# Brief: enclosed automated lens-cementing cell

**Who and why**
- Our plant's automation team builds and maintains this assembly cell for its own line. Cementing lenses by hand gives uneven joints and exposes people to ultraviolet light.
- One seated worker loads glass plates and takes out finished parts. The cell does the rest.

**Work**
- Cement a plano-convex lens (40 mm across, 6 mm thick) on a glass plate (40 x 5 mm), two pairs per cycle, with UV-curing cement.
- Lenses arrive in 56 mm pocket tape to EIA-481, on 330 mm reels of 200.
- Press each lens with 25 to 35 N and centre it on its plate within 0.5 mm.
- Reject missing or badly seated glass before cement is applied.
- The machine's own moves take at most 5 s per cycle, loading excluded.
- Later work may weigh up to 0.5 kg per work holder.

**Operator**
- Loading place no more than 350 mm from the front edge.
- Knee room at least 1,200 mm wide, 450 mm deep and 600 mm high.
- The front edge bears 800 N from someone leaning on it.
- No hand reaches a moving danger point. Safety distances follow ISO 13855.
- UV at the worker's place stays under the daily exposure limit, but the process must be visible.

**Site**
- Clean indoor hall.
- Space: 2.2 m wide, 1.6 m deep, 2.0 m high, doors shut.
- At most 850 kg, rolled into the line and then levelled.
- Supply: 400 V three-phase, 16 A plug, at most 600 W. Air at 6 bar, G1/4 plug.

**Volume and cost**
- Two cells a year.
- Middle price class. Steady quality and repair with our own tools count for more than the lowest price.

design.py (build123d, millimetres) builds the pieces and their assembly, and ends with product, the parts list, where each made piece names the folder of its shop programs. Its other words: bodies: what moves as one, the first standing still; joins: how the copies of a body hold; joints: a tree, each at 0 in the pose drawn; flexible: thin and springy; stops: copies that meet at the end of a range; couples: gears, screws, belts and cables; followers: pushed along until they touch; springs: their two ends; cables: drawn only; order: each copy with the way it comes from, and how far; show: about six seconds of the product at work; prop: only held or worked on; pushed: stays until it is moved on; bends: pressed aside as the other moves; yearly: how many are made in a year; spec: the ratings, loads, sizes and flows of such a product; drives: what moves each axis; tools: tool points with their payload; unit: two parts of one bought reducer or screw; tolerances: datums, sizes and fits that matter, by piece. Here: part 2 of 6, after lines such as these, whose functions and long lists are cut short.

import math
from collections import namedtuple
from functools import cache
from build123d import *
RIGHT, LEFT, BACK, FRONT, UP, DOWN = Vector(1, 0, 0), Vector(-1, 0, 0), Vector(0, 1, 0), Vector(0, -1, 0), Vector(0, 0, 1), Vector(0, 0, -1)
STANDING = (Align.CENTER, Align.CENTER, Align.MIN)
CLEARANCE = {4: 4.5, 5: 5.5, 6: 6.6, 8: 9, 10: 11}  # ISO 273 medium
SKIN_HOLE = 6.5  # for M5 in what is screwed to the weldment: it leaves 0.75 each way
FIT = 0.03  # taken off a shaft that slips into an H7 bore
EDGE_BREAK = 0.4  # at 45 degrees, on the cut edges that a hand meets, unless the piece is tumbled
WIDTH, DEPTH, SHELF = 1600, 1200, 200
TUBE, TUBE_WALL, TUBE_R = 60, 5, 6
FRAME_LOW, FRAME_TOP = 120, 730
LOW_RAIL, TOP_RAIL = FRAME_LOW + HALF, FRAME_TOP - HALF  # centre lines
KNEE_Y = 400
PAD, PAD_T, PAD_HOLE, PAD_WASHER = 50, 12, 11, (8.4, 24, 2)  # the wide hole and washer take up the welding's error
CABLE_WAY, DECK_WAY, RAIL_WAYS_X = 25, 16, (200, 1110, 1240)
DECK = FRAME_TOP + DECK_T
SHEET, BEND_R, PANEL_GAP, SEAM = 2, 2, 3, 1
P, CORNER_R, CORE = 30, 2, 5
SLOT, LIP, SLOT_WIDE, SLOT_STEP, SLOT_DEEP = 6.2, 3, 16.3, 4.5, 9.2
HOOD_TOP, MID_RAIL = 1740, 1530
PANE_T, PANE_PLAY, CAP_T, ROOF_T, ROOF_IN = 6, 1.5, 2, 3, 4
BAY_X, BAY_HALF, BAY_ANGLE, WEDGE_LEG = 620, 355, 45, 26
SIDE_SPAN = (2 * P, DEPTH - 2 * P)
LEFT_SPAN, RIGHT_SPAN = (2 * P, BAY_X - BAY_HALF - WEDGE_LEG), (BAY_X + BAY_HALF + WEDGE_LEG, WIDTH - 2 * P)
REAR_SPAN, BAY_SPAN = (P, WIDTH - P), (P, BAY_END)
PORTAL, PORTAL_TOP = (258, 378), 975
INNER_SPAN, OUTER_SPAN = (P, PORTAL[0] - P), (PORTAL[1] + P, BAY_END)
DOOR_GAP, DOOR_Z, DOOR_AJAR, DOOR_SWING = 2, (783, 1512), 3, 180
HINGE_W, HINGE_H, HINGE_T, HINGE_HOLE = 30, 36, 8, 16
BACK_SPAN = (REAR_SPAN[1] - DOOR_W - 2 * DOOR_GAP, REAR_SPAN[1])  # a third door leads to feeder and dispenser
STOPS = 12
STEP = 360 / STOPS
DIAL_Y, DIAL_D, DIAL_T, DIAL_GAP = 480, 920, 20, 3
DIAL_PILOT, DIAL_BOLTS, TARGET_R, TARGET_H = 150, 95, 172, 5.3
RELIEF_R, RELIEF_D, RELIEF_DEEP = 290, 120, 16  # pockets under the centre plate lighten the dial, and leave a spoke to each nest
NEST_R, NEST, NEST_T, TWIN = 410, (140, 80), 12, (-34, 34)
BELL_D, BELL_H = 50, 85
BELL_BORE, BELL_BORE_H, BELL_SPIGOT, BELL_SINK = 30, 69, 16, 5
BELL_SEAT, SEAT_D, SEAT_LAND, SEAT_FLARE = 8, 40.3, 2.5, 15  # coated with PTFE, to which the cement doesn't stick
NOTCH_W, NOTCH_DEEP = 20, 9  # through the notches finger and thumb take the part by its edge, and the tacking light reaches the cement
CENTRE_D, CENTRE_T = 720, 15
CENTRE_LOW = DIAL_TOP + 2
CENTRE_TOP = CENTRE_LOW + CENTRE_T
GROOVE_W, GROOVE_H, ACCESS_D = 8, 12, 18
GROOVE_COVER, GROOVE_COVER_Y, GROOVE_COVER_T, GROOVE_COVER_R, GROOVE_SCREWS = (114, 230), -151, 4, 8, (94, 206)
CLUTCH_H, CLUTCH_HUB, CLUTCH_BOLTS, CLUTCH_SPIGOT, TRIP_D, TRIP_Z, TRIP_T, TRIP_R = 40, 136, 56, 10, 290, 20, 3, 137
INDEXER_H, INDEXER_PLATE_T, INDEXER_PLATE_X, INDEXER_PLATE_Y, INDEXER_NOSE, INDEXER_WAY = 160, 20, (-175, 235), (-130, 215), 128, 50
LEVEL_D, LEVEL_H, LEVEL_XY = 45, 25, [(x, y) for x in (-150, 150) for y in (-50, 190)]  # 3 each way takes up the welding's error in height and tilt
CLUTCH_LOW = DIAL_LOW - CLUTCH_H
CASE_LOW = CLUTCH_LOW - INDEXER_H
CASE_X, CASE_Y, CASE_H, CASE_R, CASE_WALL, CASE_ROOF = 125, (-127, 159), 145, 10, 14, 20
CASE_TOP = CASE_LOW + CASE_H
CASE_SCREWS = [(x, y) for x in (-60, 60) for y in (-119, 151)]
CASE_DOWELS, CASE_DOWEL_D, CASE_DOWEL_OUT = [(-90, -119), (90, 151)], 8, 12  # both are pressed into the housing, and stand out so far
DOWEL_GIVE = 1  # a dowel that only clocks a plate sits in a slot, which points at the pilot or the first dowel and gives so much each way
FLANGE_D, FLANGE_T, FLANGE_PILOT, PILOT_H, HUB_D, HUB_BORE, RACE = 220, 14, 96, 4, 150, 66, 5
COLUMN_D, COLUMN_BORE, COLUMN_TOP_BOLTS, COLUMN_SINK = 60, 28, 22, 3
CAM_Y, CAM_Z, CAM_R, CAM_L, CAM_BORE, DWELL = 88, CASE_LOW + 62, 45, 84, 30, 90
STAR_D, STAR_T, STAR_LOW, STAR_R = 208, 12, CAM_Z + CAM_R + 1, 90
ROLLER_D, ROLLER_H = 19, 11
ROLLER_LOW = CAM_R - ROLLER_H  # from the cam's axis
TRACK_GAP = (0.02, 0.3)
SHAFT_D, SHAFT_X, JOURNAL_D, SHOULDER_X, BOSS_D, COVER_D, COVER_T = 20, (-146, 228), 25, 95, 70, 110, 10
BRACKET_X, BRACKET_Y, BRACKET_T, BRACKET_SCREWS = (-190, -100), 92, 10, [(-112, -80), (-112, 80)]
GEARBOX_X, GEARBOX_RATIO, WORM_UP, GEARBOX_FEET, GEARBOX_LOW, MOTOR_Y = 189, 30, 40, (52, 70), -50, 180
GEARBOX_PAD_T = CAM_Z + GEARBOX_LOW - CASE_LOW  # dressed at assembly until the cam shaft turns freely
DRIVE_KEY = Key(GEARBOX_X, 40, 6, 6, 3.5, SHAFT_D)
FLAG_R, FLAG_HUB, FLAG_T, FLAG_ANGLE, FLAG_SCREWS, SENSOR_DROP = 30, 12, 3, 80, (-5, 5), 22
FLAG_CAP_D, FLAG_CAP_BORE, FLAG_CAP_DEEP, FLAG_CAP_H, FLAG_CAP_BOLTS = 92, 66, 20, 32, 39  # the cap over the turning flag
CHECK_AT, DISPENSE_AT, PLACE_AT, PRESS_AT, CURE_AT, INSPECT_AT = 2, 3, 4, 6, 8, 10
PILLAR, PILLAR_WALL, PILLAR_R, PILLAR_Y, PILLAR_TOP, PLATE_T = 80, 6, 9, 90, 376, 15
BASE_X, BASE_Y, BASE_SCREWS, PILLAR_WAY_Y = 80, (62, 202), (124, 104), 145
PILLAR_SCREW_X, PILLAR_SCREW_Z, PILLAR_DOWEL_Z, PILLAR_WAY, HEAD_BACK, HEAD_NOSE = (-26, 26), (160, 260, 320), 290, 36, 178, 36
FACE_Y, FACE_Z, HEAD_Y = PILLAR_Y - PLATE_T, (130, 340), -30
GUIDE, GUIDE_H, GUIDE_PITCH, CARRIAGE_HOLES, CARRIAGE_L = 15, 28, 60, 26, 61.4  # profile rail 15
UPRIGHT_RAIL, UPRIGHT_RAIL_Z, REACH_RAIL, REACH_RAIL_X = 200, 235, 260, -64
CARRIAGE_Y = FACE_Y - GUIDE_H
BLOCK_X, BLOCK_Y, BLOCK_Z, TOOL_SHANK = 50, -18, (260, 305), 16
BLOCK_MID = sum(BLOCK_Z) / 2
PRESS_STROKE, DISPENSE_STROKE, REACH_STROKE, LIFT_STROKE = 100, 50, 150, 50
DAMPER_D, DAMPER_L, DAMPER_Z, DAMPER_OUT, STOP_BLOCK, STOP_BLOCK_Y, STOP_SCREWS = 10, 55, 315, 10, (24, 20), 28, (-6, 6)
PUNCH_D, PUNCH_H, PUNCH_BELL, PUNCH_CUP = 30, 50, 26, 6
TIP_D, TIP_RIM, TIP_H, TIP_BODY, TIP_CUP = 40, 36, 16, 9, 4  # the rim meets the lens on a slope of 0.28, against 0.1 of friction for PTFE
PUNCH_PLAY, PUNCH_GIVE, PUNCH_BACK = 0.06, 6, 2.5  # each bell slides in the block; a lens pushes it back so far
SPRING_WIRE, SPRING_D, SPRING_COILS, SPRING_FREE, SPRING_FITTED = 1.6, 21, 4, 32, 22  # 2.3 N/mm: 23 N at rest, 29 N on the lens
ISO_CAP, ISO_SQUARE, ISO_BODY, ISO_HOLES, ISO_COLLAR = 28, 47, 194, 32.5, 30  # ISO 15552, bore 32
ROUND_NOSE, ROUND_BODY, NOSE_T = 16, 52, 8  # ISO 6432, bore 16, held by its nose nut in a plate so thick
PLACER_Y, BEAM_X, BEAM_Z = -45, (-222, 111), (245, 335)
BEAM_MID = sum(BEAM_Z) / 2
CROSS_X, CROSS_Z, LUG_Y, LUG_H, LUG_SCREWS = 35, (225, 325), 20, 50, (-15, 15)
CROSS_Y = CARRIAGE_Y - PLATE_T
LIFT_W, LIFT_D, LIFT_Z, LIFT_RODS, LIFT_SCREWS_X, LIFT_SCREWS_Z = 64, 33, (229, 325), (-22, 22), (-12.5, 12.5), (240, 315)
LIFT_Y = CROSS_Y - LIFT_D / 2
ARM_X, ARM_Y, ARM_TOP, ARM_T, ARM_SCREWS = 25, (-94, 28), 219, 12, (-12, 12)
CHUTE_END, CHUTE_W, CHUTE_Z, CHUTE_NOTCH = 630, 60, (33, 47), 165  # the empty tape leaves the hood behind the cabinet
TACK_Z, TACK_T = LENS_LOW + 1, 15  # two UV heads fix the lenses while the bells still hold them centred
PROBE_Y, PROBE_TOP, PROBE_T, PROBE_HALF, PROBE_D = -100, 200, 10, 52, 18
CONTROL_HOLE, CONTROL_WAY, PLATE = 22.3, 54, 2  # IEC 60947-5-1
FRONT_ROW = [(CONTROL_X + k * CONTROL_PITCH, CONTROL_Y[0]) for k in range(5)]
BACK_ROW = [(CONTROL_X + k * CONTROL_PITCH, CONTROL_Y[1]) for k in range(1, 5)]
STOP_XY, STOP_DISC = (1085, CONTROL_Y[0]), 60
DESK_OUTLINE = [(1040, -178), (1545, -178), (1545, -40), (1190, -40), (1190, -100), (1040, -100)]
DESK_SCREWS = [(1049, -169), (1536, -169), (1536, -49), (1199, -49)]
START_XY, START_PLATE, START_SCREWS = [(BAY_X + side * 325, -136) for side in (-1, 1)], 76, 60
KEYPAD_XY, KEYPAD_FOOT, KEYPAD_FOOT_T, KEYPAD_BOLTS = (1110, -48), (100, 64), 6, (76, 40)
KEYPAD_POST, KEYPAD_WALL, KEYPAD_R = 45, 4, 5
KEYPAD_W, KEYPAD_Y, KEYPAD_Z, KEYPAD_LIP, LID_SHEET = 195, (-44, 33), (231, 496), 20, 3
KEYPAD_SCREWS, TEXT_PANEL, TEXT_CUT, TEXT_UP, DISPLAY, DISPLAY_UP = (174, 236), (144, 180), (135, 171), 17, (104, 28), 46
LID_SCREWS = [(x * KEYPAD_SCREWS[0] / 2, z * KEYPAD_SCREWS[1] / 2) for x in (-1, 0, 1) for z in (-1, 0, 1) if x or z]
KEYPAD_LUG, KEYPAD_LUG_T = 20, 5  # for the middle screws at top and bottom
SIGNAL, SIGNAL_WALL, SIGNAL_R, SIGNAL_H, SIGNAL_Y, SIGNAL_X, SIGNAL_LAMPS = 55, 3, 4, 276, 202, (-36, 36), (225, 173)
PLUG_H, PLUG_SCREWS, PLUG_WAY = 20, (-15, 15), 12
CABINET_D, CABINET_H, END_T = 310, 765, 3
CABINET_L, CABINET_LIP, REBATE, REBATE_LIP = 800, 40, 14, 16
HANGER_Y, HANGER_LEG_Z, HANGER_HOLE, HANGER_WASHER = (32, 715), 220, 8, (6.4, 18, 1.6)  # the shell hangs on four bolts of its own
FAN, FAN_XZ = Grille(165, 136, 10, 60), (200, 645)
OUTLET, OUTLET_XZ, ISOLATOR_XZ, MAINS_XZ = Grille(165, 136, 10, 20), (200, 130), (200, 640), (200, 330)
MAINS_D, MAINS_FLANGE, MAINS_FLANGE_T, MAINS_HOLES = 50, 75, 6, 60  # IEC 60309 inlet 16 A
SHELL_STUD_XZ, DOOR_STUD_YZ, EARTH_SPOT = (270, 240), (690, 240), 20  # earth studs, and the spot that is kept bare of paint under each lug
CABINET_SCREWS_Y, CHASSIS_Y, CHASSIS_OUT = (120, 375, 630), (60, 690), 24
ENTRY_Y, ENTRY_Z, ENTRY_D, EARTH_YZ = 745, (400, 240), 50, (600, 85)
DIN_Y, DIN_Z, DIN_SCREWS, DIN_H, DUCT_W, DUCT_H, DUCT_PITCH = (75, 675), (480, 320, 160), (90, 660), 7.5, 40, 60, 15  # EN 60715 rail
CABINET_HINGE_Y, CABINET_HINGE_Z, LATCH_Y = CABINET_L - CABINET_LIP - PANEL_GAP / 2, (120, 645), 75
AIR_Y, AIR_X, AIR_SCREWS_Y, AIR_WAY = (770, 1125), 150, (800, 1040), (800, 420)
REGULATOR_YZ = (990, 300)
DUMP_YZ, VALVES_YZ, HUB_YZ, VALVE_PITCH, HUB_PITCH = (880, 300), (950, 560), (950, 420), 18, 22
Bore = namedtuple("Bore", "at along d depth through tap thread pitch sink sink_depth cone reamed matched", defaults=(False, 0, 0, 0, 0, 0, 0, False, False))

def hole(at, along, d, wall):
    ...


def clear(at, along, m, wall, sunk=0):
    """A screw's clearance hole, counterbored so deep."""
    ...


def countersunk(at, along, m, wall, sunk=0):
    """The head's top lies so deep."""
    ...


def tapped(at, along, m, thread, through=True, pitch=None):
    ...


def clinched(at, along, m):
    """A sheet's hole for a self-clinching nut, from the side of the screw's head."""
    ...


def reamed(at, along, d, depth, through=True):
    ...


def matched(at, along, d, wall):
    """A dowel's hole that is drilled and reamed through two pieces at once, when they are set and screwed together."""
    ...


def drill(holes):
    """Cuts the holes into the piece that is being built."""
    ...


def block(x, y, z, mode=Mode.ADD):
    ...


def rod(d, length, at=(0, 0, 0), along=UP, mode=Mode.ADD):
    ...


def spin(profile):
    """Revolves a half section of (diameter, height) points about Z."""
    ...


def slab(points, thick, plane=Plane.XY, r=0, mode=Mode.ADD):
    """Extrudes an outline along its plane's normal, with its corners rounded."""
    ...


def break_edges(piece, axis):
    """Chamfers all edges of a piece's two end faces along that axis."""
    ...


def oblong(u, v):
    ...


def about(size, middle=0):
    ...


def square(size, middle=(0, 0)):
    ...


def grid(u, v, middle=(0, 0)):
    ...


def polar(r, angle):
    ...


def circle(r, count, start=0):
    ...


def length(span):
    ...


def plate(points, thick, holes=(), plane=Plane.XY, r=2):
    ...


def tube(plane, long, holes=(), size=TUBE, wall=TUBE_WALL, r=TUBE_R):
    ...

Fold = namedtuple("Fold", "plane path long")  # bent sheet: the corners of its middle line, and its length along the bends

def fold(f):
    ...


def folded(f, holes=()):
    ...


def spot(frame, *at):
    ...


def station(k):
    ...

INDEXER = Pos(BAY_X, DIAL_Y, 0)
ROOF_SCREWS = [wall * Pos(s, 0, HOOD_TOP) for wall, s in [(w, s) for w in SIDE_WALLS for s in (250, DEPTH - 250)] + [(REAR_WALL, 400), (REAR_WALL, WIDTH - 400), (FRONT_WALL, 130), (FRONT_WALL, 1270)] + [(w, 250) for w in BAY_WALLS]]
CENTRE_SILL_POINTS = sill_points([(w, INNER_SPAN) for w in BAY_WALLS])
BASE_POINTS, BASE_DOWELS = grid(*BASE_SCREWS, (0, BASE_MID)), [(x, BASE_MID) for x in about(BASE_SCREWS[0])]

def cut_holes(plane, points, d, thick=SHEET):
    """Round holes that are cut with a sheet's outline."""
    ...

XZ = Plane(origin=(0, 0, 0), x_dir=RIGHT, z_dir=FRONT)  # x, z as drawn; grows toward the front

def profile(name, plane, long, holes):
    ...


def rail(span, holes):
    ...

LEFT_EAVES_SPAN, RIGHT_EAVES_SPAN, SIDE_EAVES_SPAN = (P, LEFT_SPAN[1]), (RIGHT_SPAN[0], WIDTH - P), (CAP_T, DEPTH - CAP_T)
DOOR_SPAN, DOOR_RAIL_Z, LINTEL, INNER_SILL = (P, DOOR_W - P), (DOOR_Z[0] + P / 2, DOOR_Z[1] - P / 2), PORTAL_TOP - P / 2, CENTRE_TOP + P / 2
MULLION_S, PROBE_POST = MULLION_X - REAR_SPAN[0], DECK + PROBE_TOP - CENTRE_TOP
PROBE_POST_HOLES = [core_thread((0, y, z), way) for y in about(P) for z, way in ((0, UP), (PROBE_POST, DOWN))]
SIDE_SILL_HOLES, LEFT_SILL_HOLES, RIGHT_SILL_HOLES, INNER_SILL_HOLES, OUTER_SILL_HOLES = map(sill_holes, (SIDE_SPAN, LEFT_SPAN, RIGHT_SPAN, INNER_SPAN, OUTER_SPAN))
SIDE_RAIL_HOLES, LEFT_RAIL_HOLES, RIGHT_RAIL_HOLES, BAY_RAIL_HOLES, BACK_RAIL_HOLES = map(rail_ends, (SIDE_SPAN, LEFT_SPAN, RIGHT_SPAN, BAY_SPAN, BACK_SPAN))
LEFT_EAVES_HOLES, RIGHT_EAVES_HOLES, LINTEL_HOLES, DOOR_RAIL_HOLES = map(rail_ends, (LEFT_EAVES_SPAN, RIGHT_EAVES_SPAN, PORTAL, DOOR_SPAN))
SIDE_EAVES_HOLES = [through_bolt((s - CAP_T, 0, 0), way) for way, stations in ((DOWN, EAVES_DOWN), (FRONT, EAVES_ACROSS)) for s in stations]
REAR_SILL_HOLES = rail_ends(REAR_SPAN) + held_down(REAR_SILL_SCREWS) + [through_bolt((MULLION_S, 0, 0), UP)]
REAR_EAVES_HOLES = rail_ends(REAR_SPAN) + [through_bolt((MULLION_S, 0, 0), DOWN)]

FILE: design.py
def make_right_sill():
    return rail(RIGHT_SPAN, RIGHT_SILL_HOLES)


def make_rear_sill():
    return rail(REAR_SPAN, REAR_SILL_HOLES)


def make_inner_sill():
    return rail(INNER_SPAN, INNER_SILL_HOLES)


def make_outer_sill():
    return rail(OUTER_SPAN, OUTER_SILL_HOLES)


def make_lintel():
    return rail(PORTAL, LINTEL_HOLES)


def make_side_rail():
    return rail(SIDE_SPAN, SIDE_RAIL_HOLES)


def make_left_rail():
    return rail(LEFT_SPAN, LEFT_RAIL_HOLES)


def make_right_rail():
    return rail(RIGHT_SPAN, RIGHT_RAIL_HOLES)


def make_bay_rail():
    return rail(BAY_SPAN, BAY_RAIL_HOLES)


def make_back_rail():
    return rail(BACK_SPAN, BACK_RAIL_HOLES)


def make_side_eaves():
    return rail(SIDE_EAVES_SPAN, SIDE_EAVES_HOLES)


def make_left_eaves():
    return rail(LEFT_EAVES_SPAN, LEFT_EAVES_HOLES)


def make_right_eaves():
    return rail(RIGHT_EAVES_SPAN, RIGHT_EAVES_HOLES)


def make_rear_eaves():
    return rail(REAR_SPAN, REAR_EAVES_HOLES)


def make_door_rail():
    return rail(DOOR_SPAN, DOOR_RAIL_HOLES)


def make_probe_post():
    return profile("double", Plane.XY, PROBE_POST, PROBE_POST_HOLES)


def pane(wide, low, high):
    """A pane for an opening: it stands on the floor of the lower slot, and has room to grow in the others."""
    grip = SLOT_DEEP - PANE_PLAY
    return plate(oblong((-grip, wide + grip), (-SLOT_DEEP, high - low + grip)), PANE_T, r=0)


LOWER, UPPER, DOOR_LIGHT = (DECK + P, MID_RAIL - P / 2), (MID_RAIL + P / 2, HOOD_TOP - P), (DOOR_Z[0] + P, DOOR_Z[1] - P)


def make_side_lower_pane():
    """A notch passes the feeders' chutes."""
    crossing = DIAL_Y + (WIDTH - P / 2 - BAY_X) * math.tan(math.radians(PLACE_AT * STEP - 90))
    with BuildPart() as sheet:
        add(pane(length(SIDE_SPAN), *LOWER))
        slab(oblong(about(CHUTE_NOTCH, DEPTH - crossing - SIDE_SPAN[0]), (-P, CHUTE_Z[1] + PANEL_GAP - P)), PANE_T, r=3, mode=Mode.SUBTRACT)
    return sheet.part


def make_side_upper_pane():
    return pane(length(SIDE_SPAN), *UPPER)


def make_left_lower_pane():
    return pane(length(LEFT_SPAN), *LOWER)


def make_left_upper_pane():
    return pane(length(LEFT_SPAN), *UPPER)


def make_right_lower_pane():
    return pane(length(RIGHT_SPAN), *LOWER)


def make_right_upper_pane():
    return pane(length(RIGHT_SPAN), *UPPER)


def make_bay_upper_pane():
    return pane(length(BAY_SPAN), *UPPER)


def make_door_pane():
    return pane(length(DOOR_SPAN), *DOOR_LIGHT)


def cropped_pane(wide, low):
    """Its top corners are cut off to clear the side eaves."""
    with BuildPart() as sheet:
        add(pane(wide, low, UPPER[1]))
        chamfer(sheet.edges().filter_by(Axis.Z).group_by(Axis.Y)[-1], 2 * SLOT_DEEP)
    return sheet.part


def make_rear_pane():
    return cropped_pane(MULLION_S - P / 2, LOWER[0])


def make_back_upper_pane():
    return cropped_pane(length(BACK_SPAN), UPPER[0])


def make_bay_lower_pane():
    grip, step = SLOT_DEEP - PANE_PLAY, CENTRE_TOP - DECK
    left, right, notch, top = length(INNER_SPAN) + grip, OUTER_SPAN[0] - P - grip, PORTAL_TOP + 2 - LOWER[0], length(LOWER) + grip
    with BuildPart() as sheet:
        with BuildSketch() as shape:
            Polygon((-grip, step - SLOT_DEEP), (left, step - SLOT_DEEP), (left, notch), (right, notch), (right, -SLOT_DEEP), (length(BAY_SPAN) + grip, -SLOT_DEEP), (length(BAY_SPAN) + grip, top), (-grip, top), align=None)
            fillet(shape.vertices().filter_by_position(Axis.Y, notch - 1, notch + 1), 3)
        extrude(amount=PANE_T)
    return sheet.part


def make_roof():
    """It covers the bay too, so that no hand reaches the portals from above."""
    with BuildPart() as roof:
        slab(oblong((ROOF_IN, WIDTH - ROOF_IN), (ROOF_IN, DEPTH - ROOF_IN)), ROOF_T, r=3)
        break_edges(roof, Axis.Z)
        cut_holes(Plane.XY, [(at.position.X, at.position.Y) for at in ROOF_SCREWS], CLEARANCE[5], ROOF_T)
    return roof.part



def stepped(steps, bores=(), edge=0.5):
    """The half section of a turned piece from its outer and inner steps (diameter, from, to), with the outer corners chamfered."""
    def side(rows, way):
        points = []
        for k, (d, low, high) in enumerate(rows):
            proud = [n < 0 or n >= len(rows) or way * (d - rows[n][0]) > 4 * edge for n in (k - 1, k + 1)]
            points += [(d - 2 * way * edge, low), (d, low + edge)] if proud[0] and d else [(d, low)]
            points += [(d, high - edge), (d - 2 * way * edge, high)] if proud[1] and d else [(d, high)]
        return points
    return side(steps, 1) + side(bores or [(0, steps[0][1], steps[-1][2])], -1)[::-1]


def turned(section, holes=()):
    with BuildPart() as piece:
        spin(section)
        drill(holes)
    return piece.part


Groove = namedtuple("Groove", "d z wide")


def ring_groove(g, outside):
    with Locations((0, 0, g.z)):
        with BuildPart(mode=Mode.PRIVATE) as ring:
            Cylinder(outside / 2, g.wide)
            Cylinder(g.d / 2, g.wide, mode=Mode.SUBTRACT)
        add(ring.part, mode=Mode.SUBTRACT)


COLUMN_TOP, COLUMN_TOP_POINTS, COLUMN_DOWEL = CENTRE_LOW + COLUMN_SINK - CASE_LOW, circle(COLUMN_TOP_BOLTS, 4, 45), (COLUMN_TOP_BOLTS, 0)
FLANGE_POINTS, FLANGE_DOWEL, CAP_POINTS = circle(CLUTCH_BOLTS, 6), polar(CLUTCH_BOLTS, 30), circle(FLAG_CAP_BOLTS, 2)
DIAL_POINTS, DIAL_DOWEL, ROLLER_POINTS = circle(DIAL_BOLTS, 6), polar(DIAL_BOLTS, 30), circle(STAR_R, STOPS, 90 - STEP / 2)
GEARBOX_SCREWS = grid(*GEARBOX_FEET, (GEARBOX_X, CAM_Y))
COVER_X, CAM_UP, FLANGE_TOP, RACE_Z = CASE_X + COVER_T, CAM_Z - CASE_LOW, CLUTCH_LOW - STAR_LOW, CASE_TOP - CASE_ROOF / 2
HOUSING_HOLES = ([tapped((x, y, 0), UP, 8, 18, False) for x, y in CASE_SCREWS] + [reamed((x, y, 0), UP, CASE_DOWEL_D, 18, False) for x, y in CASE_DOWELS]
                 + [tapped((x, y, CASE_H), DOWN, 6, 13, False) for x, y in BRACKET_SCREWS] + [tapped((-COVER_X, CAM_Y + y, CAM_UP + z), RIGHT, 5, 10, False) for y, z in CAP_POINTS])
CENTRE_COLUMN_HOLES = [tapped((x, y, COLUMN_TOP), DOWN, 8, 16, False) for x, y in COLUMN_TOP_POINTS] + [reamed((*COLUMN_DOWEL, COLUMN_TOP), DOWN, 6, 12, False)]
OUTPUT_FLANGE_HOLES = ([tapped((x, y, FLANGE_TOP), DOWN, 8, 16, False) for x, y in FLANGE_POINTS] + [reamed((*FLANGE_DOWEL, FLANGE_TOP), DOWN, 8, 16, False)]
                       + [reamed((x, y, 0), UP, 8, STAR_T) for x, y in ROLLER_POINTS])
CAM_SHAFT_HOLES = [tapped((x, 0, SHAFT_X[0]), UP, 4, 9, False) for x in FLAG_SCREWS]
CLUTCH_SUNK = 12
CLUTCH_HUB_HOLES = [clear((x, y, CLUTCH_H), DOWN, 8, CLUTCH_H, CLUTCH_SUNK) for x, y in FLANGE_POINTS] + [reamed((*FLANGE_DOWEL, 0), UP, 8, CLUTCH_H)]
CLUTCH_RING_HOLES = [tapped((x, y, CLUTCH_H), DOWN, 8, 18, False) for x, y in DIAL_POINTS] + [reamed((*DIAL_DOWEL, CLUTCH_H), DOWN, 8, 18, False)]
INDEXER_PLATE_HOLES = ([clear((x, y, INDEXER_PLATE_T), DOWN, 8, INDEXER_PLATE_T) for x, y in CASE_SCREWS + GEARBOX_SCREWS] + [reamed((*CASE_DOWELS[0], INDEXER_PLATE_T), DOWN, CASE_DOWEL_D, INDEXER_PLATE_T)]
                       + [tapped((x, y, 0), UP, 8, INDEXER_PLATE_T) for x, y in LEVEL_XY])
SENSOR_BRACKET_HOLES = [clear((x, y, BRACKET_T), DOWN, 6, BRACKET_T) for x, y in BRACKET_SCREWS] + [tapped((-r, 0, BRACKET_T), DOWN, 12, BRACKET_T, pitch=1) for r in (TARGET_R, TRIP_R)]
FLAG_CAP_SECTION = stepped([(FLAG_CAP_D, 0, FLAG_CAP_H)], [(FLAG_CAP_BORE, 0, FLAG_CAP_DEEP), (0, FLAG_CAP_DEEP, FLAG_CAP_H)])
FLAG_CAP_HOLES = [clear((x, y, FLAG_CAP_H), DOWN, 5, FLAG_CAP_H) for x, y in CAP_POINTS] + [tapped((0, SENSOR_DROP, FLAG_CAP_H), DOWN, 12, FLAG_CAP_H - FLAG_CAP_DEEP, pitch=1)]
GEARBOX_PAD_HOLES = [clear((x, y, GEARBOX_PAD_T), DOWN, 8, GEARBOX_PAD_T) for x, y in grid(*GEARBOX_FEET)]


def dowel_slot(at, d, toward=(0, 0)):
    with BuildSketch() as face:
        with Locations(at):
            SlotCenterToCenter(2 * DOWEL_GIVE, d + FIT, RIGHT.get_signed_angle(Vector(at) - Vector(toward), UP))
    return face.sketch


INDEXER_PLATE_SLOT, DIAL_SLOT, CENTRE_PLATE_SLOT = dowel_slot(CASE_DOWELS[1], CASE_DOWEL_D, CASE_DOWELS[0]), dowel_slot(DIAL_DOWEL, 8), dowel_slot(COLUMN_DOWEL, 6)


def make_indexer_plate():
    (left, right), (nose, back), knee = INDEXER_PLATE_X, INDEXER_PLATE_Y, KNEE_Y - DIAL_Y + 4
    with BuildPart() as sole:
        slab([(-INDEXER_NOSE, nose), (INDEXER_NOSE, nose), (INDEXER_NOSE, knee), (right, knee), (right, back), (left, back), (left, knee), (-INDEXER_NOSE, knee)], INDEXER_PLATE_T, r=6)
        rod(INDEXER_WAY, INDEXER_PLATE_T, mode=Mode.SUBTRACT)
        extrude(INDEXER_PLATE_SLOT, INDEXER_PLATE_T, mode=Mode.SUBTRACT)
        drill(INDEXER_PLATE_HOLES)
    return sole.part


def make_sensor_bracket():
    (far, near), clear_of_flange = BRACKET_X, -FLANGE_D / 2 - 6
    half = [(far, 20), (-CASE_X, BRACKET_Y), (near, BRACKET_Y), (near, 66), (clear_of_flange, 36)]
    return plate([(x, -y) for x, y in half] + half[::-1], BRACKET_T, SENSOR_BRACKET_HOLES, r=5)


def make_gearbox_pad():
    with BuildPart() as pad:
        slab(oblong(*[about(apart + 28) for apart in GEARBOX_FEET]), GEARBOX_PAD_T, r=5)
        drill(GEARBOX_PAD_HOLES)
    return pad.part


@cache
def make_levelling_element():
    """Two rings on a fine thread, with holes for a hook spanner."""
    return turned(stepped([(LEVEL_D, 0, 10), (30, 10, LEVEL_H - 10), (LEVEL_D, LEVEL_H - 10, LEVEL_H)], [(PAD_HOLE, 0, LEVEL_H)]),
                  [Bore(Vector(x, y, z), -Vector(x, y).normalized(), 5, 5) for x, y in circle(LEVEL_D / 2, 4, 45) for z in (5, LEVEL_H - 5)])


def race(d, z):
    return [(d, z - RACE), (d + 2 * RACE, z), (d, z + RACE)]


def make_clutch_hub():
    return turned([(FLANGE_PILOT + 1, 0), (CLUTCH_HUB, 0), *race(CLUTCH_HUB, CLUTCH_H / 2), (CLUTCH_HUB, CLUTCH_H), (HUB_BORE, CLUTCH_H), (HUB_BORE, PILOT_H + 1), (FLANGE_PILOT, PILOT_H + 1), (FLANGE_PILOT, 0.5)], CLUTCH_HUB_HOLES)


def make_clutch_ring():
    """Sprung rollers lock it to the hub in one place of the turn; when they ride out, the steel disc lifts 3 off its switch."""
    bore, pilot, top = CLUTCH_HUB + 0.1, DIAL_PILOT - 0.1, CLUTCH_H + CLUTCH_SPIGOT
    return turned([(bore, 2), (FLANGE_D, 2), (FLANGE_D, TRIP_Z), (TRIP_D, TRIP_Z), (TRIP_D, TRIP_Z + TRIP_T), (FLANGE_D, TRIP_Z + TRIP_T), (FLANGE_D, CLUTCH_H), (pilot, CLUTCH_H), (pilot, top - 1), (pilot - 2, top), (bore, top),
                   *race(bore, CLUTCH_H / 2)[::-1]], CLUTCH_RING_HOLES)


def make_housing():
    bore = HUB_D + 0.1
    with BuildPart() as housing:
        slab(oblong(about(2 * CASE_X), CASE_Y), CASE_H, r=CASE_R)
        slab(oblong(about(2 * (CASE_X - CASE_WALL)), (CASE_Y[0] + CASE_WALL, CASE_Y[1] - CASE_WALL)), CASE_H - CASE_WALL - CASE_ROOF, Plane.XY.offset(CASE_WALL), CASE_R, Mode.SUBTRACT)
        for side in (LEFT, RIGHT):  # the cam shaft's bearings and their covers
            rod(BOSS_D, CASE_X - SHOULDER_X, (side.X * SHOULDER_X, CAM_Y, CAM_UP), side)
            rod(COVER_D, COVER_T, (side.X * CASE_X, CAM_Y, CAM_UP), side)
        rod(JOURNAL_D, 2 * COVER_X, (-COVER_X, CAM_Y, CAM_UP), RIGHT, Mode.SUBTRACT)
        rod(COLUMN_D - FIT, CASE_WALL, mode=Mode.SUBTRACT)
        add(turned([(0, CASE_H - CASE_ROOF), (bore, CASE_H - CASE_ROOF), *race(bore, RACE_Z - CASE_LOW), (bore, CASE_H), (0, CASE_H)]), mode=Mode.SUBTRACT)
        drill(HOUSING_HOLES)
    return housing.part


def make_centre_column():
    return turned(stepped([(COLUMN_D - FIT, 0, COLUMN_TOP)], [(COLUMN_BORE, 0, COLUMN_TOP)], 1), CENTRE_COLUMN_HOLES)


def make_output_flange():
    """With the star wheel that carries the followers."""
    under, pilot, top = FLANGE_TOP - FLANGE_T, FLANGE_PILOT - FIT, FLANGE_TOP + PILOT_H
    return turned([(HUB_BORE, 0), (STAR_D, 0), (STAR_D, STAR_T), (HUB_D, STAR_T), *race(HUB_D, RACE_Z - STAR_LOW), (HUB_D, under), (FLANGE_D, under), (FLANGE_D, FLANGE_TOP),
                   (pilot, FLANGE_TOP), (pilot, top - 0.5), (pilot - 1, top), (HUB_BORE, top)], OUTPUT_FLANGE_HOLES)


def make_cam_shaft():
    key, shoulder = DRIVE_KEY, SHOULDER_X - FIT
    with BuildPart() as shaft:
        spin(stepped([(SHAFT_D - FIT, SHAFT_X[0], -COVER_X), (JOURNAL_D - FIT, -COVER_X, -shoulder), (CAM_BORE, -shoulder, shoulder), (JOURNAL_D - FIT, shoulder, COVER_X), (SHAFT_D - FIT, COVER_X, SHAFT_X[1])]))
        with BuildSketch(Plane((0, key.shaft / 2 - key.sunk, key.x), UP, BACK)):
            SlotOverall(key.long, key.wide)
        extrude(amount=key.high, mode=Mode.SUBTRACT)
        drill(CAM_SHAFT_HOLES)
    return shaft.part


def modified_sine(t):
    if t < 1 / 8:
        return (math.pi * t - math.sin(4 * math.pi * t) / 4) / (4 + math.pi)
    if t < 7 / 8:
        return (2 + math.pi * t - 9 / 4 * math.sin(math.pi / 3 + 4 * math.pi * t / 3)) / (4 + math.pi)
    return (4 + math.pi * t - math.sin(4 * math.pi * t) / 4) / (4 + math.pi)


def follower_point(cam, height):
    """A point on a follower's axis as the cam sees it, after the cam has turned so far from the middle of its dwell."""
    turns, rest = divmod(cam, 360)
    x, y = polar(STAR_R, 90 + STEP * (turns - 0.5 + modified_sine(min(max((rest - DWELL / 2) / (360 - DWELL), 0), 1))))
    return Vector(x, y - CAM_Y, height).rotate(Axis.X, -cam)


def track_frame(cam):
    """The centre of the track's round floor, the way across the track, and the way up the follower."""
    middle, low = ROLLER_LOW + ROLLER_H / 2, follower_point(cam, ROLLER_LOW)
    up = follower_point(cam, ROLLER_LOW + 1) - low
    return low, (follower_point(cam + 0.01, middle) - follower_point(cam - 0.01, middle)).cross(up).normalized(), up


TRACK_TURN = (-270, 630)


def track_section(cam):
    low, across, up = track_frame(cam)
    opening = min(abs((cam + 180) % 360 - 180) / (DWELL / 2), 1)
    r = ROLLER_D / 2 + TRACK_GAP[0] + length(TRACK_GAP) * (1 - math.cos(math.pi * opening)) / 2
    side, high = across * r, low + up * (ROLLER_H + 4)
    return Wire([Edge.make_line(high + side, low + side), Edge.make_three_point_arc(low + side, low - up * r, low - side), Edge.make_line(low - side, high - side), Edge.make_line(high - side, high + side)])


def make_barrel_cam():
    with BuildPart() as cam:
        rod(2 * CAM_R, CAM_L, (-CAM_L / 2, 0, 0), RIGHT)
        rod(CAM_BORE, CAM_L, (-CAM_L / 2, 0, 0), RIGHT, Mode.SUBTRACT)
        for start in range(*TRACK_TURN, 90):
            add(Solid.make_loft([track_section(start + angle) for angle in range(0, 91, 6)]), mode=Mode.SUBTRACT)
    return cam.part


def make_dwell_flag():
    with BuildPart() as flag:
        with BuildSketch():
            Circle(FLAG_R)
            Polygon((0, 0), polar(2 * FLAG_R, -FLAG_ANGLE / 2), polar(2 * FLAG_R, FLAG_ANGLE / 2), align=None, mode=Mode.INTERSECT)
            Circle(FLAG_HUB)
        extrude(amount=FLAG_T)
        cut_holes(Plane.XY, [(x, 0) for x in FLAG_SCREWS], CLEARANCE[4], FLAG_T)
    return flag.part


def make_flag_cap():
    return turned(FLAG_CAP_SECTION, FLAG_CAP_HOLES)


# ---------------------------------------------------------------- dial, nests and centre plate

def on_dial(k, x, y):
    at = spot(station(k), x, y) - INDEXER.position
    return at.X, at.Y


BELL_POINTS = [on_dial(k, x, 0) for k in range(STOPS) for x in TWIN]
RELIEF_POINTS = [polar(RELIEF_R, (k + 0.5) * STEP) for k in range(STOPS)]
DIAL_HOLES = ([clear((x, y, DIAL_T), DOWN, 8, DIAL_T, 9) for x, y in DIAL_POINTS]
              + [tapped((x, y, DIAL_T), DOWN, 8, DIAL_T) for x, y in BELL_POINTS + [(-TARGET_R, 0)]])
NEST_BASE_HOLES = [reamed((x, 0, NEST_T), DOWN, BELL_SPIGOT, NEST_T) for x in TWIN]
BELL_FLOOR, BELL_FOOT, SEAT_FLOOR = BELL_H - BELL_BORE_H, -NEST_T - BELL_SINK, BELL_H - BELL_SEAT
SEAT_MOUTH = SEAT_D + 2 * (BELL_SEAT - SEAT_LAND) * math.tan(math.radians(SEAT_FLARE))
BELL_SECTION = (stepped([(BELL_SPIGOT - FIT, BELL_FOOT, 0), (BELL_D, 0, BELL_H)], edge=1)[:-2]
                + [(SEAT_MOUTH, BELL_H), (SEAT_D, SEAT_FLOOR + SEAT_LAND), (SEAT_D, SEAT_FLOOR), (BELL_BORE + 2, SEAT_FLOOR), (BELL_BORE, SEAT_FLOOR - 1)]
                + [(BELL_BORE, BELL_FLOOR), (CLEARANCE[8], BELL_FLOOR), (CLEARANCE[8], BELL_FOOT)])
SIGNAL_POINTS = [(x, SIGNAL_Y - DIAL_Y) for x in SIGNAL_X]
PROBE_POINTS = [on_dial(k, x, PROBE_Y) for k in (CHECK_AT, PRESS_AT, CURE_AT, INSPECT_AT) for x in about(P)]
PLUG_POINTS = [(x + side, y) for x, y in SIGNAL_POINTS for side in PLUG_SCREWS]
GROOVE_POINTS, GROOVE_RECESS = grid(*GROOVE_SCREWS, (0, GROOVE_COVER_Y)), [size + 1 for size in GROOVE_COVER]
GROOVE_COVER_HOLES = [countersunk((x, y, 0), UP, 4, GROOVE_COVER_T) for x, y in GROOVE_POINTS]
CENTRE_PLATE_HOLES = ([countersunk((x, y, 0), UP, 6, CENTRE_T) for x, y in PROBE_POINTS + PLUG_POINTS] + [hole((x, y, 0), UP, PLUG_WAY, CENTRE_T) for x, y in SIGNAL_POINTS]
                      + [clear((x, y, 0), UP, 8, CENTRE_T) for x, y in COLUMN_TOP_POINTS] + [tapped(at - INDEXER.position, UP, 5, CENTRE_T) for at in CENTRE_SILL_POINTS]
                      + [tapped((x, y, GROOVE_COVER_T), UP, 4, 7.5, False) for x, y in GROOVE_POINTS])


def make_dial():
    with BuildPart() as dial:
        rod(DIAL_D, DIAL_T)
        chamfer(dial.faces().sort_by(Axis.Z)[-1].edges(), EDGE_BREAK)
        rod(DIAL_PILOT, DIAL_T, mode=Mode.SUBTRACT)
        extrude(DIAL_SLOT, DIAL_T, mode=Mode.SUBTRACT)
        with Locations(*[(x, y, DIAL_T - BELL_SINK - 1) for x, y in BELL_POINTS]):
            Cylinder(BELL_SPIGOT / 2, BELL_SINK + 1, align=STANDING, mode=Mode.SUBTRACT)
        with Locations(*[(x, y, DIAL_T - RELIEF_DEEP) for x, y in RELIEF_POINTS]):
            Cylinder(RELIEF_D / 2, RELIEF_DEEP, align=STANDING, mode=Mode.SUBTRACT)
        drill(DIAL_HOLES)
    return dial.part


def make_nest_base():
    with BuildPart() as base:
        slab(oblong(*map(about, NEST)), NEST_T, r=3)
        chamfer(base.faces().sort_by(Axis.Z)[-1].edges(), EDGE_BREAK)
        drill(NEST_BASE_HOLES)
    return base.part


def make_nest_bell():
    with BuildPart() as bell:
        spin(BELL_SECTION)
        block(about(NOTCH_W), about(2 * BELL_D), (BELL_H - NOTCH_DEEP, BELL_H), Mode.SUBTRACT)
    return bell.part


def make_centre_plate():
    with BuildPart() as centre:
        rod(CENTRE_D, CENTRE_T)
        rod(COLUMN_D, COLUMN_SINK, mode=Mode.SUBTRACT)
        rod(COLUMN_BORE, CENTRE_T, mode=Mode.SUBTRACT)
        extrude(CENTRE_PLATE_SLOT, CENTRE_T, mode=Mode.SUBTRACT)
        rod(ACCESS_D, CENTRE_T, DIAL_POINTS[1], mode=Mode.SUBTRACT)  # each of the dial's screws stops under this hole in turn
        slab(oblong(about(GROOVE_RECESS[0]), about(GROOVE_RECESS[1], GROOVE_COVER_Y)), GROOVE_COVER_T, r=GROOVE_COVER_R, mode=Mode.SUBTRACT)
        with BuildSketch():  # the lamp cables' grooves
            for x, y in SIGNAL_POINTS:
                SlotCenterPoint((x / 2, y / 2), (x, y), GROOVE_W)
        extrude(amount=GROOVE_H, mode=Mode.SUBTRACT)
        drill(CENTRE_PLATE_HOLES)
    return centre.part


def make_groove_cover():
    return plate(oblong(about(GROOVE_COVER[0]), about(GROOVE_COVER[1], GROOVE_COVER_Y)), GROOVE_COVER_T, GROOVE_COVER_HOLES, r=GROOVE_COVER_R)



def rail_holes(long):
    count = int(long // GUIDE_PITCH) + 1
    return [GUIDE_PITCH * (k - (count - 1) / 2) for k in range(count)]


PILLAR_MID, HEAD_TOP = PILLAR_Y + PILLAR / 2, PILLAR_TOP + PLATE_T
FACE_SCREWS, BEAM_SCREWS = [(x, z) for x in PILLAR_SCREW_X for z in PILLAR_SCREW_Z[::2]], [(x, z) for x in PILLAR_SCREW_X for z in PILLAR_SCREW_Z[1:]]
UPRIGHT_RAIL_XZ, REACH_RAIL_XZ = [(0, UPRIGHT_RAIL_Z + s) for s in rail_holes(UPRIGHT_RAIL)], [(REACH_RAIL_X + s, BEAM_MID) for s in rail_holes(REACH_RAIL)]
BLOCK_SCREWS, CROSS_SCREWS = grid(CARRIAGE_HOLES, CARRIAGE_HOLES, (0, BLOCK_MID)), grid(CARRIAGE_HOLES, CARRIAGE_HOLES, (0, BEAM_MID))
LIFT_SCREWS = [(x, z) for x in LIFT_SCREWS_X for z in LIFT_SCREWS_Z]
REACH_Y, LUG_SCREW_Y, BLOCK_WEB, PLATE_WEB = CARRIAGE_Y - PLATE_T / 2, FACE_Y + PLATE_T / 2, 15.5, 7.5
CUPS_Y = [PLACER_Y + x for x in TWIN]
PILLAR_BASE_HOLES = [clear((x, y, PLATE_T), DOWN, 8, PLATE_T) for x, y in BASE_POINTS] + [matched((x, y, PLATE_T), DOWN, 8, PLATE_T) for x, y in BASE_DOWELS]
PILLAR_HOLES = [tapped((x, -PILLAR / 2, z - PLATE_T), BACK, 6, PILLAR_WALL) for x in PILLAR_SCREW_X for z in PILLAR_SCREW_Z] + [matched((x, -PILLAR / 2, PILLAR_DOWEL_Z - PLATE_T), BACK, 6, PILLAR_WALL) for x in PILLAR_SCREW_X]
FACE_DOWEL_HOLES = [matched((x, FACE_Y, PILLAR_DOWEL_Z), BACK, 6, PLATE_T) for x in PILLAR_SCREW_X]
REACH_ENDS = [(CROSS_X, RIGHT), (-CROSS_X - REACH_STROKE, LEFT)]  # where the cross plate meets each stop, and its way there
STOP_BLOCK_X = [x + way.X * (DAMPER_OUT + STOP_BLOCK[0] / 2) for x, way in REACH_ENDS]

PRESS_HEAD_HOLES = [clear((x, y, PLATE_T), DOWN, 6, PLATE_T) for x, y in grid(ISO_HOLES, ISO_HOLES)]
FACE_PLATE_HOLES = [clear((x, FACE_Y, z), BACK, 6, PLATE_T, 7) for x, z in FACE_SCREWS] + [tapped((x, FACE_Y, z), BACK, 4, PLATE_T) for x, z in UPRIGHT_RAIL_XZ] + FACE_DOWEL_HOLES
PLACER_BEAM_HOLES = ([clear((x, FACE_Y, z), BACK, 6, PLATE_T, 7) for x, z in BEAM_SCREWS] + [tapped((x, FACE_Y, z), BACK, 4, PLATE_T) for x, z in REACH_RAIL_XZ]
                     + [tapped((BEAM_X[1], LUG_SCREW_Y, BEAM_MID + z), LEFT, 6, 14, False) for z in LUG_SCREWS] + FACE_DOWEL_HOLES
                     + [clear((middle + x, FACE_Y, DAMPER_Z), BACK, 5, PLATE_T) for middle in STOP_BLOCK_X for x in STOP_SCREWS])
STOP_BLOCK_HOLES = [tapped((STOP_BLOCK[0] / 2, REACH_Y, 0), LEFT, DAMPER_D, STOP_BLOCK[0], pitch=1)] + [tapped((x, FACE_Y, 0), FRONT, 5, 12, False) for x in STOP_SCREWS]
PRESS_BLOCK_HOLES = ([reamed((x, 0, BLOCK_Z[1]), DOWN, TOOL_SHANK, length(BLOCK_Z)) for x in TWIN] + [tapped((0, 0, BLOCK_Z[1]), DOWN, 8, 15, False)]
                     + [clear((x, BLOCK_Y, z), BACK, 4, CARRIAGE_Y - BLOCK_Y, CARRIAGE_Y - BLOCK_Y - BLOCK_WEB) for x, z in BLOCK_SCREWS])
DISPENSER_BLOCK_HOLES = PRESS_BLOCK_HOLES + [tapped((x, BLOCK_Y, BLOCK_MID), BACK, 6, -BLOCK_Y - TOOL_SHANK / 2 + 1) for x in TWIN]
LUG_X = BEAM_X[1] + NOSE_T
CYLINDER_LUG_HOLES = [clear((LUG_X, LUG_SCREW_Y, BEAM_MID + z), LEFT, 6, NOSE_T) for z in LUG_SCREWS] + [hole((LUG_X, REACH_Y, BEAM_MID), LEFT, ROUND_NOSE + 0.5, NOSE_T)]
CROSS_PLATE_HOLES = ([clear((x, CROSS_Y, z), BACK, 4, PLATE_T, PLATE_T - PLATE_WEB) for x, z in CROSS_SCREWS] + [tapped((x, CROSS_Y, z), BACK, 5, PLATE_T) for x, z in LIFT_SCREWS]
                     + [tapped((CROSS_X, REACH_Y, BEAM_MID), LEFT, 8, 14, False)])
CUP_ARM_HOLES = [clear((x, LIFT_Y, ARM_T), DOWN, 5, ARM_T) for x in ARM_SCREWS] + [tapped((0, y, ARM_T), DOWN, 5, ARM_T) for y in CUPS_Y]
TACK_LOW = CENTRE_TOP - DECK
TACK_BRACKET_HOLES = [tapped((x, 0, TACK_LOW), UP, 6, 18, False) for x in about(P)] + [tapped((x, -TACK_T / 2, TACK_Z), BACK, PROBE_D, TACK_T, pitch=1) for x in TWIN]
PROBE_ARM_HOLES = [clear((x, PROBE_Y, PROBE_T), DOWN, 6, PROBE_T) for x in about(P)] + [tapped((x, 0, PROBE_T), DOWN, PROBE_D, PROBE_T, pitch=1) for x in TWIN]
CLIP_T, SPRING_BORE = 1, SPRING_D - 2 * SPRING_WIRE
CLIP_GROOVE, PUNCH_TOP = Groove(15.2, length(BLOCK_Z) + CLIP_T - 0.55, 1.1), length(BLOCK_Z) + CLIP_T + 3  # DIN 471
PUNCH_SECTION = stepped([(PUNCH_D, -PUNCH_H, -SPRING_FITTED), (SPRING_BORE - 0.4, -SPRING_FITTED, -PUNCH_GIVE), (TOOL_SHANK - PUNCH_PLAY, -PUNCH_GIVE, PUNCH_TOP)],
                        [(PUNCH_BELL, -PUNCH_H, PUNCH_CUP - PUNCH_H), (0, PUNCH_CUP - PUNCH_H, PUNCH_TOP)])
TIP_LOW = PUNCH_CUP - PUNCH_H - TIP_H
TIP_SECTION = stepped([(TIP_D, 0, TIP_BODY), (PUNCH_BELL - FIT, TIP_BODY, TIP_H)], [(TIP_RIM, 0, TIP_CUP), (0, TIP_CUP, TIP_H)])
PRESS_BELL_HOLES, BELL_TIP_HOLES = [tapped((0, 0, PUNCH_CUP - PUNCH_H), UP, 5, 10, False)], [countersunk((0, 0, TIP_CUP), UP, 5, TIP_H - TIP_CUP)]


def make_pillar_base():
    with BuildPart() as base:
        slab(oblong(about(2 * BASE_X), BASE_Y), PLATE_T, r=6)
        cut_holes(Plane.XY, [(0, PILLAR_WAY_Y)], PILLAR_WAY, PLATE_T)
        drill(PILLAR_BASE_HOLES)
    return base.part


def make_pillar():
    return tube(Plane.XY, PILLAR_TOP - PLATE_T, PILLAR_HOLES, PILLAR, PILLAR_WALL, PILLAR_R)


def pillar_head(front, thick=PLATE_T, collar=0, holes=()):
    """front: the corners of its right side, ahead of the rear one."""
    half = front + [(PILLAR / 2, HEAD_BACK)]
    with BuildPart() as head:
        slab(half + [(-x, y) for x, y in half[::-1]], thick, r=PILLAR_R)
        cut_holes(Plane.XY, [(0, PILLAR_WAY_Y)], PILLAR_WAY, thick)
        if collar:
            cut_holes(Plane.XY, [(0, 0)], collar, thick)
        drill(holes)
    return head.part


def make_press_head():
    return pillar_head([(PILLAR / 2, HEAD_Y)], PLATE_T, ISO_COLLAR + 0.4, PRESS_HEAD_HOLES)


def make_dispenser_head():
    """The valves lift out on both sides of its nose."""
    return pillar_head([(HEAD_NOSE / 2, HEAD_Y), (HEAD_NOSE / 2, HEAD_NOSE / 2), (PILLAR / 2, FACE_Y)], NOSE_T, ROUND_NOSE + 0.4)


def make_placer_head():
    return pillar_head([(PILLAR / 2, PILLAR_Y)])


def make_face_plate():
    return plate(oblong(about(PILLAR), FACE_Z), PLATE_T, FACE_PLATE_HOLES, XZ.offset(-PILLAR_Y))


def make_placer_beam():
    return plate(oblong(BEAM_X, BEAM_Z), PLATE_T, PLACER_BEAM_HOLES, XZ.offset(-PILLAR_Y))


def slide_block(holes):
    return plate(oblong(about(2 * BLOCK_X), (BLOCK_Y, CARRIAGE_Y)), length(BLOCK_Z), holes, Plane.XY.offset(BLOCK_Z[0]))


def make_press_block():
    return slide_block(PRESS_BLOCK_HOLES)


def make_dispenser_block():
    return slide_block(DISPENSER_BLOCK_HOLES)


def make_cylinder_lug():
    return plate(oblong((LUG_Y, PILLAR_Y + 3), about(LUG_H, BEAM_MID)), NOSE_T, CYLINDER_LUG_HOLES, Plane.YZ.offset(BEAM_X[1]))


def make_stop_block():
    return plate(oblong((STOP_BLOCK_Y, FACE_Y), about(STOP_BLOCK[1])), STOP_BLOCK[0], STOP_BLOCK_HOLES, Plane.YZ.offset(-STOP_BLOCK[0] / 2), 1)


def make_cross_plate():
    return plate(oblong(about(2 * CROSS_X), CROSS_Z), PLATE_T, CROSS_PLATE_HOLES, XZ.offset(-CARRIAGE_Y))


def make_cup_arm():
    return plate(oblong(about(2 * ARM_X), ARM_Y), ARM_T, CUP_ARM_HOLES, r=4)


def make_press_bell():
    with BuildPart() as bell:
        spin(PUNCH_SECTION)
        ring_groove(CLIP_GROOVE, TOOL_SHANK + 2)
        drill(PRESS_BELL_HOLES)
    return bell.part


def make_bell_tip():
    return turned(TIP_SECTION, BELL_TIP_HOLES)


def make_tack_bracket():
    return plate(oblong(about(2 * PROBE_HALF), (TACK_LOW, TACK_Z + PROBE_D)), TACK_T, TACK_BRACKET_HOLES, XZ.offset(-TACK_T / 2))


def make_bell_spring():
    return turned(oblong((SPRING_BORE, SPRING_D), (0, SPRING_FITTED)))


def make_probe_arm():
    return plate([(-P, PROBE_Y - P / 2), (P, PROBE_Y - P / 2), (PROBE_HALF, -PROBE_D), (PROBE_HALF, PROBE_D), (-PROBE_HALF, PROBE_D), (-PROBE_HALF, -PROBE_D)], PROBE_T, PROBE_ARM_HOLES, r=4)


# ---------------------------------------------------------------- operator's shelf

PLUG = SIGNAL - 2 * SIGNAL_WALL - 0.2
SIGNAL_COLUMN_HOLES = [hole((0, -SIGNAL / 2, z), BACK, 22.5, SIGNAL_WALL) for z in SIGNAL_LAMPS] + [clear((0, SIGNAL / 2, PLUG_H / 2), FRONT, 4, SIGNAL_WALL)]
COLUMN_PLUG_HOLES = [tapped((x, 0, 0), UP, 6, PLUG_H) for x in PLUG_SCREWS] + [hole((0, 0, 0), UP, PLUG_WAY, PLUG_H), tapped((0, PLUG / 2, PLUG_H / 2), FRONT, 4, 11, False)]
KEYPAD_X = KEYPAD_W / 2 - SHEET / 2
KEYPAD_CASE = Fold(Plane.XY, [(KEYPAD_LIP - KEYPAD_W / 2, KEYPAD_Y[0] + SHEET / 2), (-KEYPAD_X, KEYPAD_Y[0] + SHEET / 2), (-KEYPAD_X, KEYPAD_Y[1] - SHEET / 2), (KEYPAD_X, KEYPAD_Y[1] - SHEET / 2),
                              (KEYPAD_X, KEYPAD_Y[0] + SHEET / 2), (KEYPAD_W / 2 - KEYPAD_LIP, KEYPAD_Y[0] + SHEET / 2)], length(KEYPAD_Z) - 2 * END_T)
KEYPAD_CASE_HOLES = [clinched((x, KEYPAD_Y[0], KEYPAD_CASE.long / 2 + z), BACK, 4) for x, z in LID_SCREWS if x]
KEYPAD_LUG_HOLES = [tapped((0, (KEYPAD_CASE.long - KEYPAD_SCREWS[1]) / 2, KEYPAD_LUG_T), DOWN, 4, KEYPAD_LUG_T)]


def make_control_plate():
    with BuildPart() as desk:
        slab(DESK_OUTLINE, PLATE, r=4)
        break_edges(desk, Axis.Z)
        cut_holes(Plane.XY, FRONT_ROW + BACK_ROW + [STOP_XY], CONTROL_HOLE, PLATE)
        cut_holes(Plane.XY, DESK_SCREWS, CLEARANCE[4], PLATE)
    return desk.part


def make_start_plate():
    with BuildPart() as start:
        slab(square(START_PLATE), PLATE, r=3)
        cut_holes(Plane.XY, [(0, 0)], CONTROL_HOLE, PLATE)
        cut_holes(Plane.XY, grid(START_SCREWS, START_SCREWS), CLEARANCE[4], PLATE)
    return start.part


def make_signal_column():
    return tube(Plane.XY, SIGNAL_H, SIGNAL_COLUMN_HOLES, SIGNAL, SIGNAL_WALL, SIGNAL_R)


def make_column_plug():
    return plate(square(PLUG), PLUG_H, COLUMN_PLUG_HOLES)


def make_keypad_foot():
    with BuildPart() as foot:
        slab(oblong(*map(about, KEYPAD_FOOT)), KEYPAD_FOOT_T, r=4)
        cut_holes(Plane.XY, [(0, 0)], DECK_WAY + 1, KEYPAD_FOOT_T)
        cut_holes(Plane.XY, grid(*KEYPAD_BOLTS), CLEARANCE[6], KEYPAD_FOOT_T)
    return foot.part


def make_keypad_post():
    return tube(Plane.XY, KEYPAD_Z[0] - KEYPAD_FOOT_T, size=KEYPAD_POST, wall=KEYPAD_WALL, r=KEYPAD_R)


def make_keypad_top():
    return plate(oblong(about(KEYPAD_W), KEYPAD_Y), END_T, r=BEND_R + SHEET)


def make_keypad_floor():
    with BuildPart() as floor:
        add(make_keypad_top())
        cut_holes(Plane.XY, [(0, 0)], CABLE_WAY, END_T)
    return floor.part


def make_keypad_case():
    return folded(KEYPAD_CASE, KEYPAD_CASE_HOLES)


def make_keypad_lug():
    return plate(oblong(about(KEYPAD_LUG), (0, KEYPAD_LUG)), KEYPAD_LUG_T, KEYPAD_LUG_HOLES, r=1)


def make_keypad_lid():
    with BuildPart() as lid:
        slab(oblong(about(KEYPAD_W - 2), about(length(KEYPAD_Z) - 2)), LID_SHEET, XZ, 3)
        slab(oblong(about(TEXT_CUT[0]), about(TEXT_CUT[1], TEXT_UP)), LID_SHEET, XZ, 1, Mode.SUBTRACT)
        cut_holes(XZ, LID_SCREWS, CLEARANCE[4], LID_SHEET)
    return lid.part


# ---------------------------------------------------------------- control cabinet and air panel

def hat(low, high, start, face, long, knee):
    """A mounting plate that stands off two flanges at the heights low and high."""
    back, front = start + SHEET / 2, face - SHEET / 2
    return Fold(Plane.ZX, [(low - 18, back), (low + knee, back), (low + knee, front), (high - knee, front), (high - knee, back), (high + 18, back)], long)


SHELL_X = (SHEET / 2, CABINET_D - SHEET / 2)
REBATE_X, REBATE_Y = CABINET_D - REBATE - SHEET / 2, CABINET_LIP - SHEET / 2
SHELL_HALF = [(REBATE_X, CABINET_LIP + REBATE_LIP), (REBATE_X, REBATE_Y), (SHELL_X[1], REBATE_Y), (SHELL_X[1], SHEET / 2), (SHELL_X[0], SHEET / 2)]
CABINET_SHELL = Fold(Plane.XY.offset(END_T), SHELL_HALF + [(x, CABINET_L - y) for x, y in SHELL_HALF[::-1]], CABINET_H - 2 * END_T)
DOOR_LOW, DOOR_HIGH = END_T + PANEL_GAP + SHEET / 2, CABINET_H - END_T - PANEL_GAP - SHEET / 2
CABINET_DOOR = Fold(Plane.ZX.offset(CABINET_LIP + PANEL_GAP), [(DOOR_LOW, CABINET_D - REBATE), (DOOR_LOW, SHELL_X[1]), (DOOR_HIGH, SHELL_X[1]), (DOOR_HIGH, CABINET_D - REBATE)], CABINET_L - 2 * (CABINET_LIP + PANEL_GAP))
CABINET_YZ = [(y, z - FRAME_LOW) for y in CABINET_SCREWS_Y for z in (LOW_RAIL, TOP_RAIL)]
HANGER_YZ = [(y, z - FRAME_LOW) for y, low in zip(HANGER_Y, (HANGER_LEG_Z, LOW_RAIL)) for z in (low, TOP_RAIL)]
UPRIGHT_SEAL, CROSS_SEAL = DOOR_HIGH - DOOR_LOW - SHEET - 2 * BEND_R, CABINET_L - 2 * (CABINET_LIP + REBATE_LIP)
CABINET_SHELL_HOLES, CABINET_DOOR_HOLES = [hole((SHELL_STUD_XZ[0], CABINET_L, SHELL_STUD_XZ[1]), FRONT, 5, SHEET)], [hole((CABINET_D, *DOOR_STUD_YZ), LEFT, 5, SHEET)]
CHASSIS = hat(LOW_RAIL - FRAME_LOW, TOP_RAIL - FRAME_LOW, SHEET, CHASSIS_OUT, length(CHASSIS_Y), 22)
CHASSIS_POINTS = [(y, z) for y in DIN_SCREWS for z in DIN_Z + ENTRY_Z]
CHASSIS_HOLES = [clinched((CHASSIS_OUT, y - CHASSIS_Y[0], z), LEFT, 5) for y, z in CHASSIS_POINTS + [EARTH_YZ]]
AIR_PANEL = hat(LOW_RAIL, TOP_RAIL, TUBE, AIR_X, length(AIR_Y), 36)
AIR_YZ = [(y, z) for y in AIR_SCREWS_Y for z in (LOW_RAIL, TOP_RAIL)]
UNIT_SCREWS = {"regulator": (REGULATOR_YZ, 66), "dump": (DUMP_YZ, 86), "valves": (VALVES_YZ, 290), "hub": (HUB_YZ, 220)}  # middle, and distance between the two screws
UNIT_POINTS = {name: [(y, middle[1]) for y in about(apart, middle[0])] for name, (middle, apart) in UNIT_SCREWS.items()}
OUTER_UNITS = ("regulator", "dump")  # behind the service door; the others face inward
AIR_PANEL_HOLES = [clinched((AIR_X - SHEET * (name in OUTER_UNITS), y - AIR_Y[0], z), RIGHT if name in OUTER_UNITS else LEFT, 5) for name, points in UNIT_POINTS.items() for y, z in points]


def make_cabinet_shell():
    front, rear, lip = XZ.offset(-SHEET), XZ.offset(-CABINET_L), Plane.YZ.offset(CABINET_D - SHEET)
    with BuildPart() as shell:
        fold(CABINET_SHELL)
        slab(square(FAN.cut, FAN_XZ), SHEET, front, 1, Mode.SUBTRACT)
        slab(square(OUTLET.cut, OUTLET_XZ), SHEET, rear, 1, Mode.SUBTRACT)
        cut_holes(rear, [ISOLATOR_XZ], CONTROL_HOLE)
        cut_holes(rear, [MAINS_XZ], MAINS_D + 2)
        cut_holes(rear, grid(MAINS_HOLES, MAINS_HOLES, MAINS_XZ), CLEARANCE[5])
        cut_holes(Plane.YZ, CABINET_YZ, SKIN_HOLE)
        cut_holes(Plane.YZ, HANGER_YZ, HANGER_HOLE)
        cut_holes(Plane.YZ, [(ENTRY_Y, z) for z in ENTRY_Z], ENTRY_D)
        cut_holes(lip, [(CABINET_HINGE_Y + HINGE_HOLE, z) for z in CABINET_HINGE_Z], CLEARANCE[5])
        drill(CABINET_SHELL_HOLES)
    return shell.part


def make_cabinet_end():
    with BuildPart() as end:
        slab(oblong((0, CABINET_D), (0, CABINET_L)), END_T, r=BEND_R + SHEET)
        break_edges(end, Axis.Z)
    return end.part


def make_cabinet_door():
    face = Plane.YZ.offset(CABINET_D - SHEET)
    with BuildPart() as door:
        fold(CABINET_DOOR)
        break_edges(door, Axis.Y)
        cut_holes(face, [(CABINET_HINGE_Y - HINGE_HOLE, z) for z in CABINET_HINGE_Z], CLEARANCE[5])
        cut_holes(face, [(LATCH_Y, CABINET_H / 2)], 20.2)
        drill(CABINET_DOOR_HOLES)
    return door.part
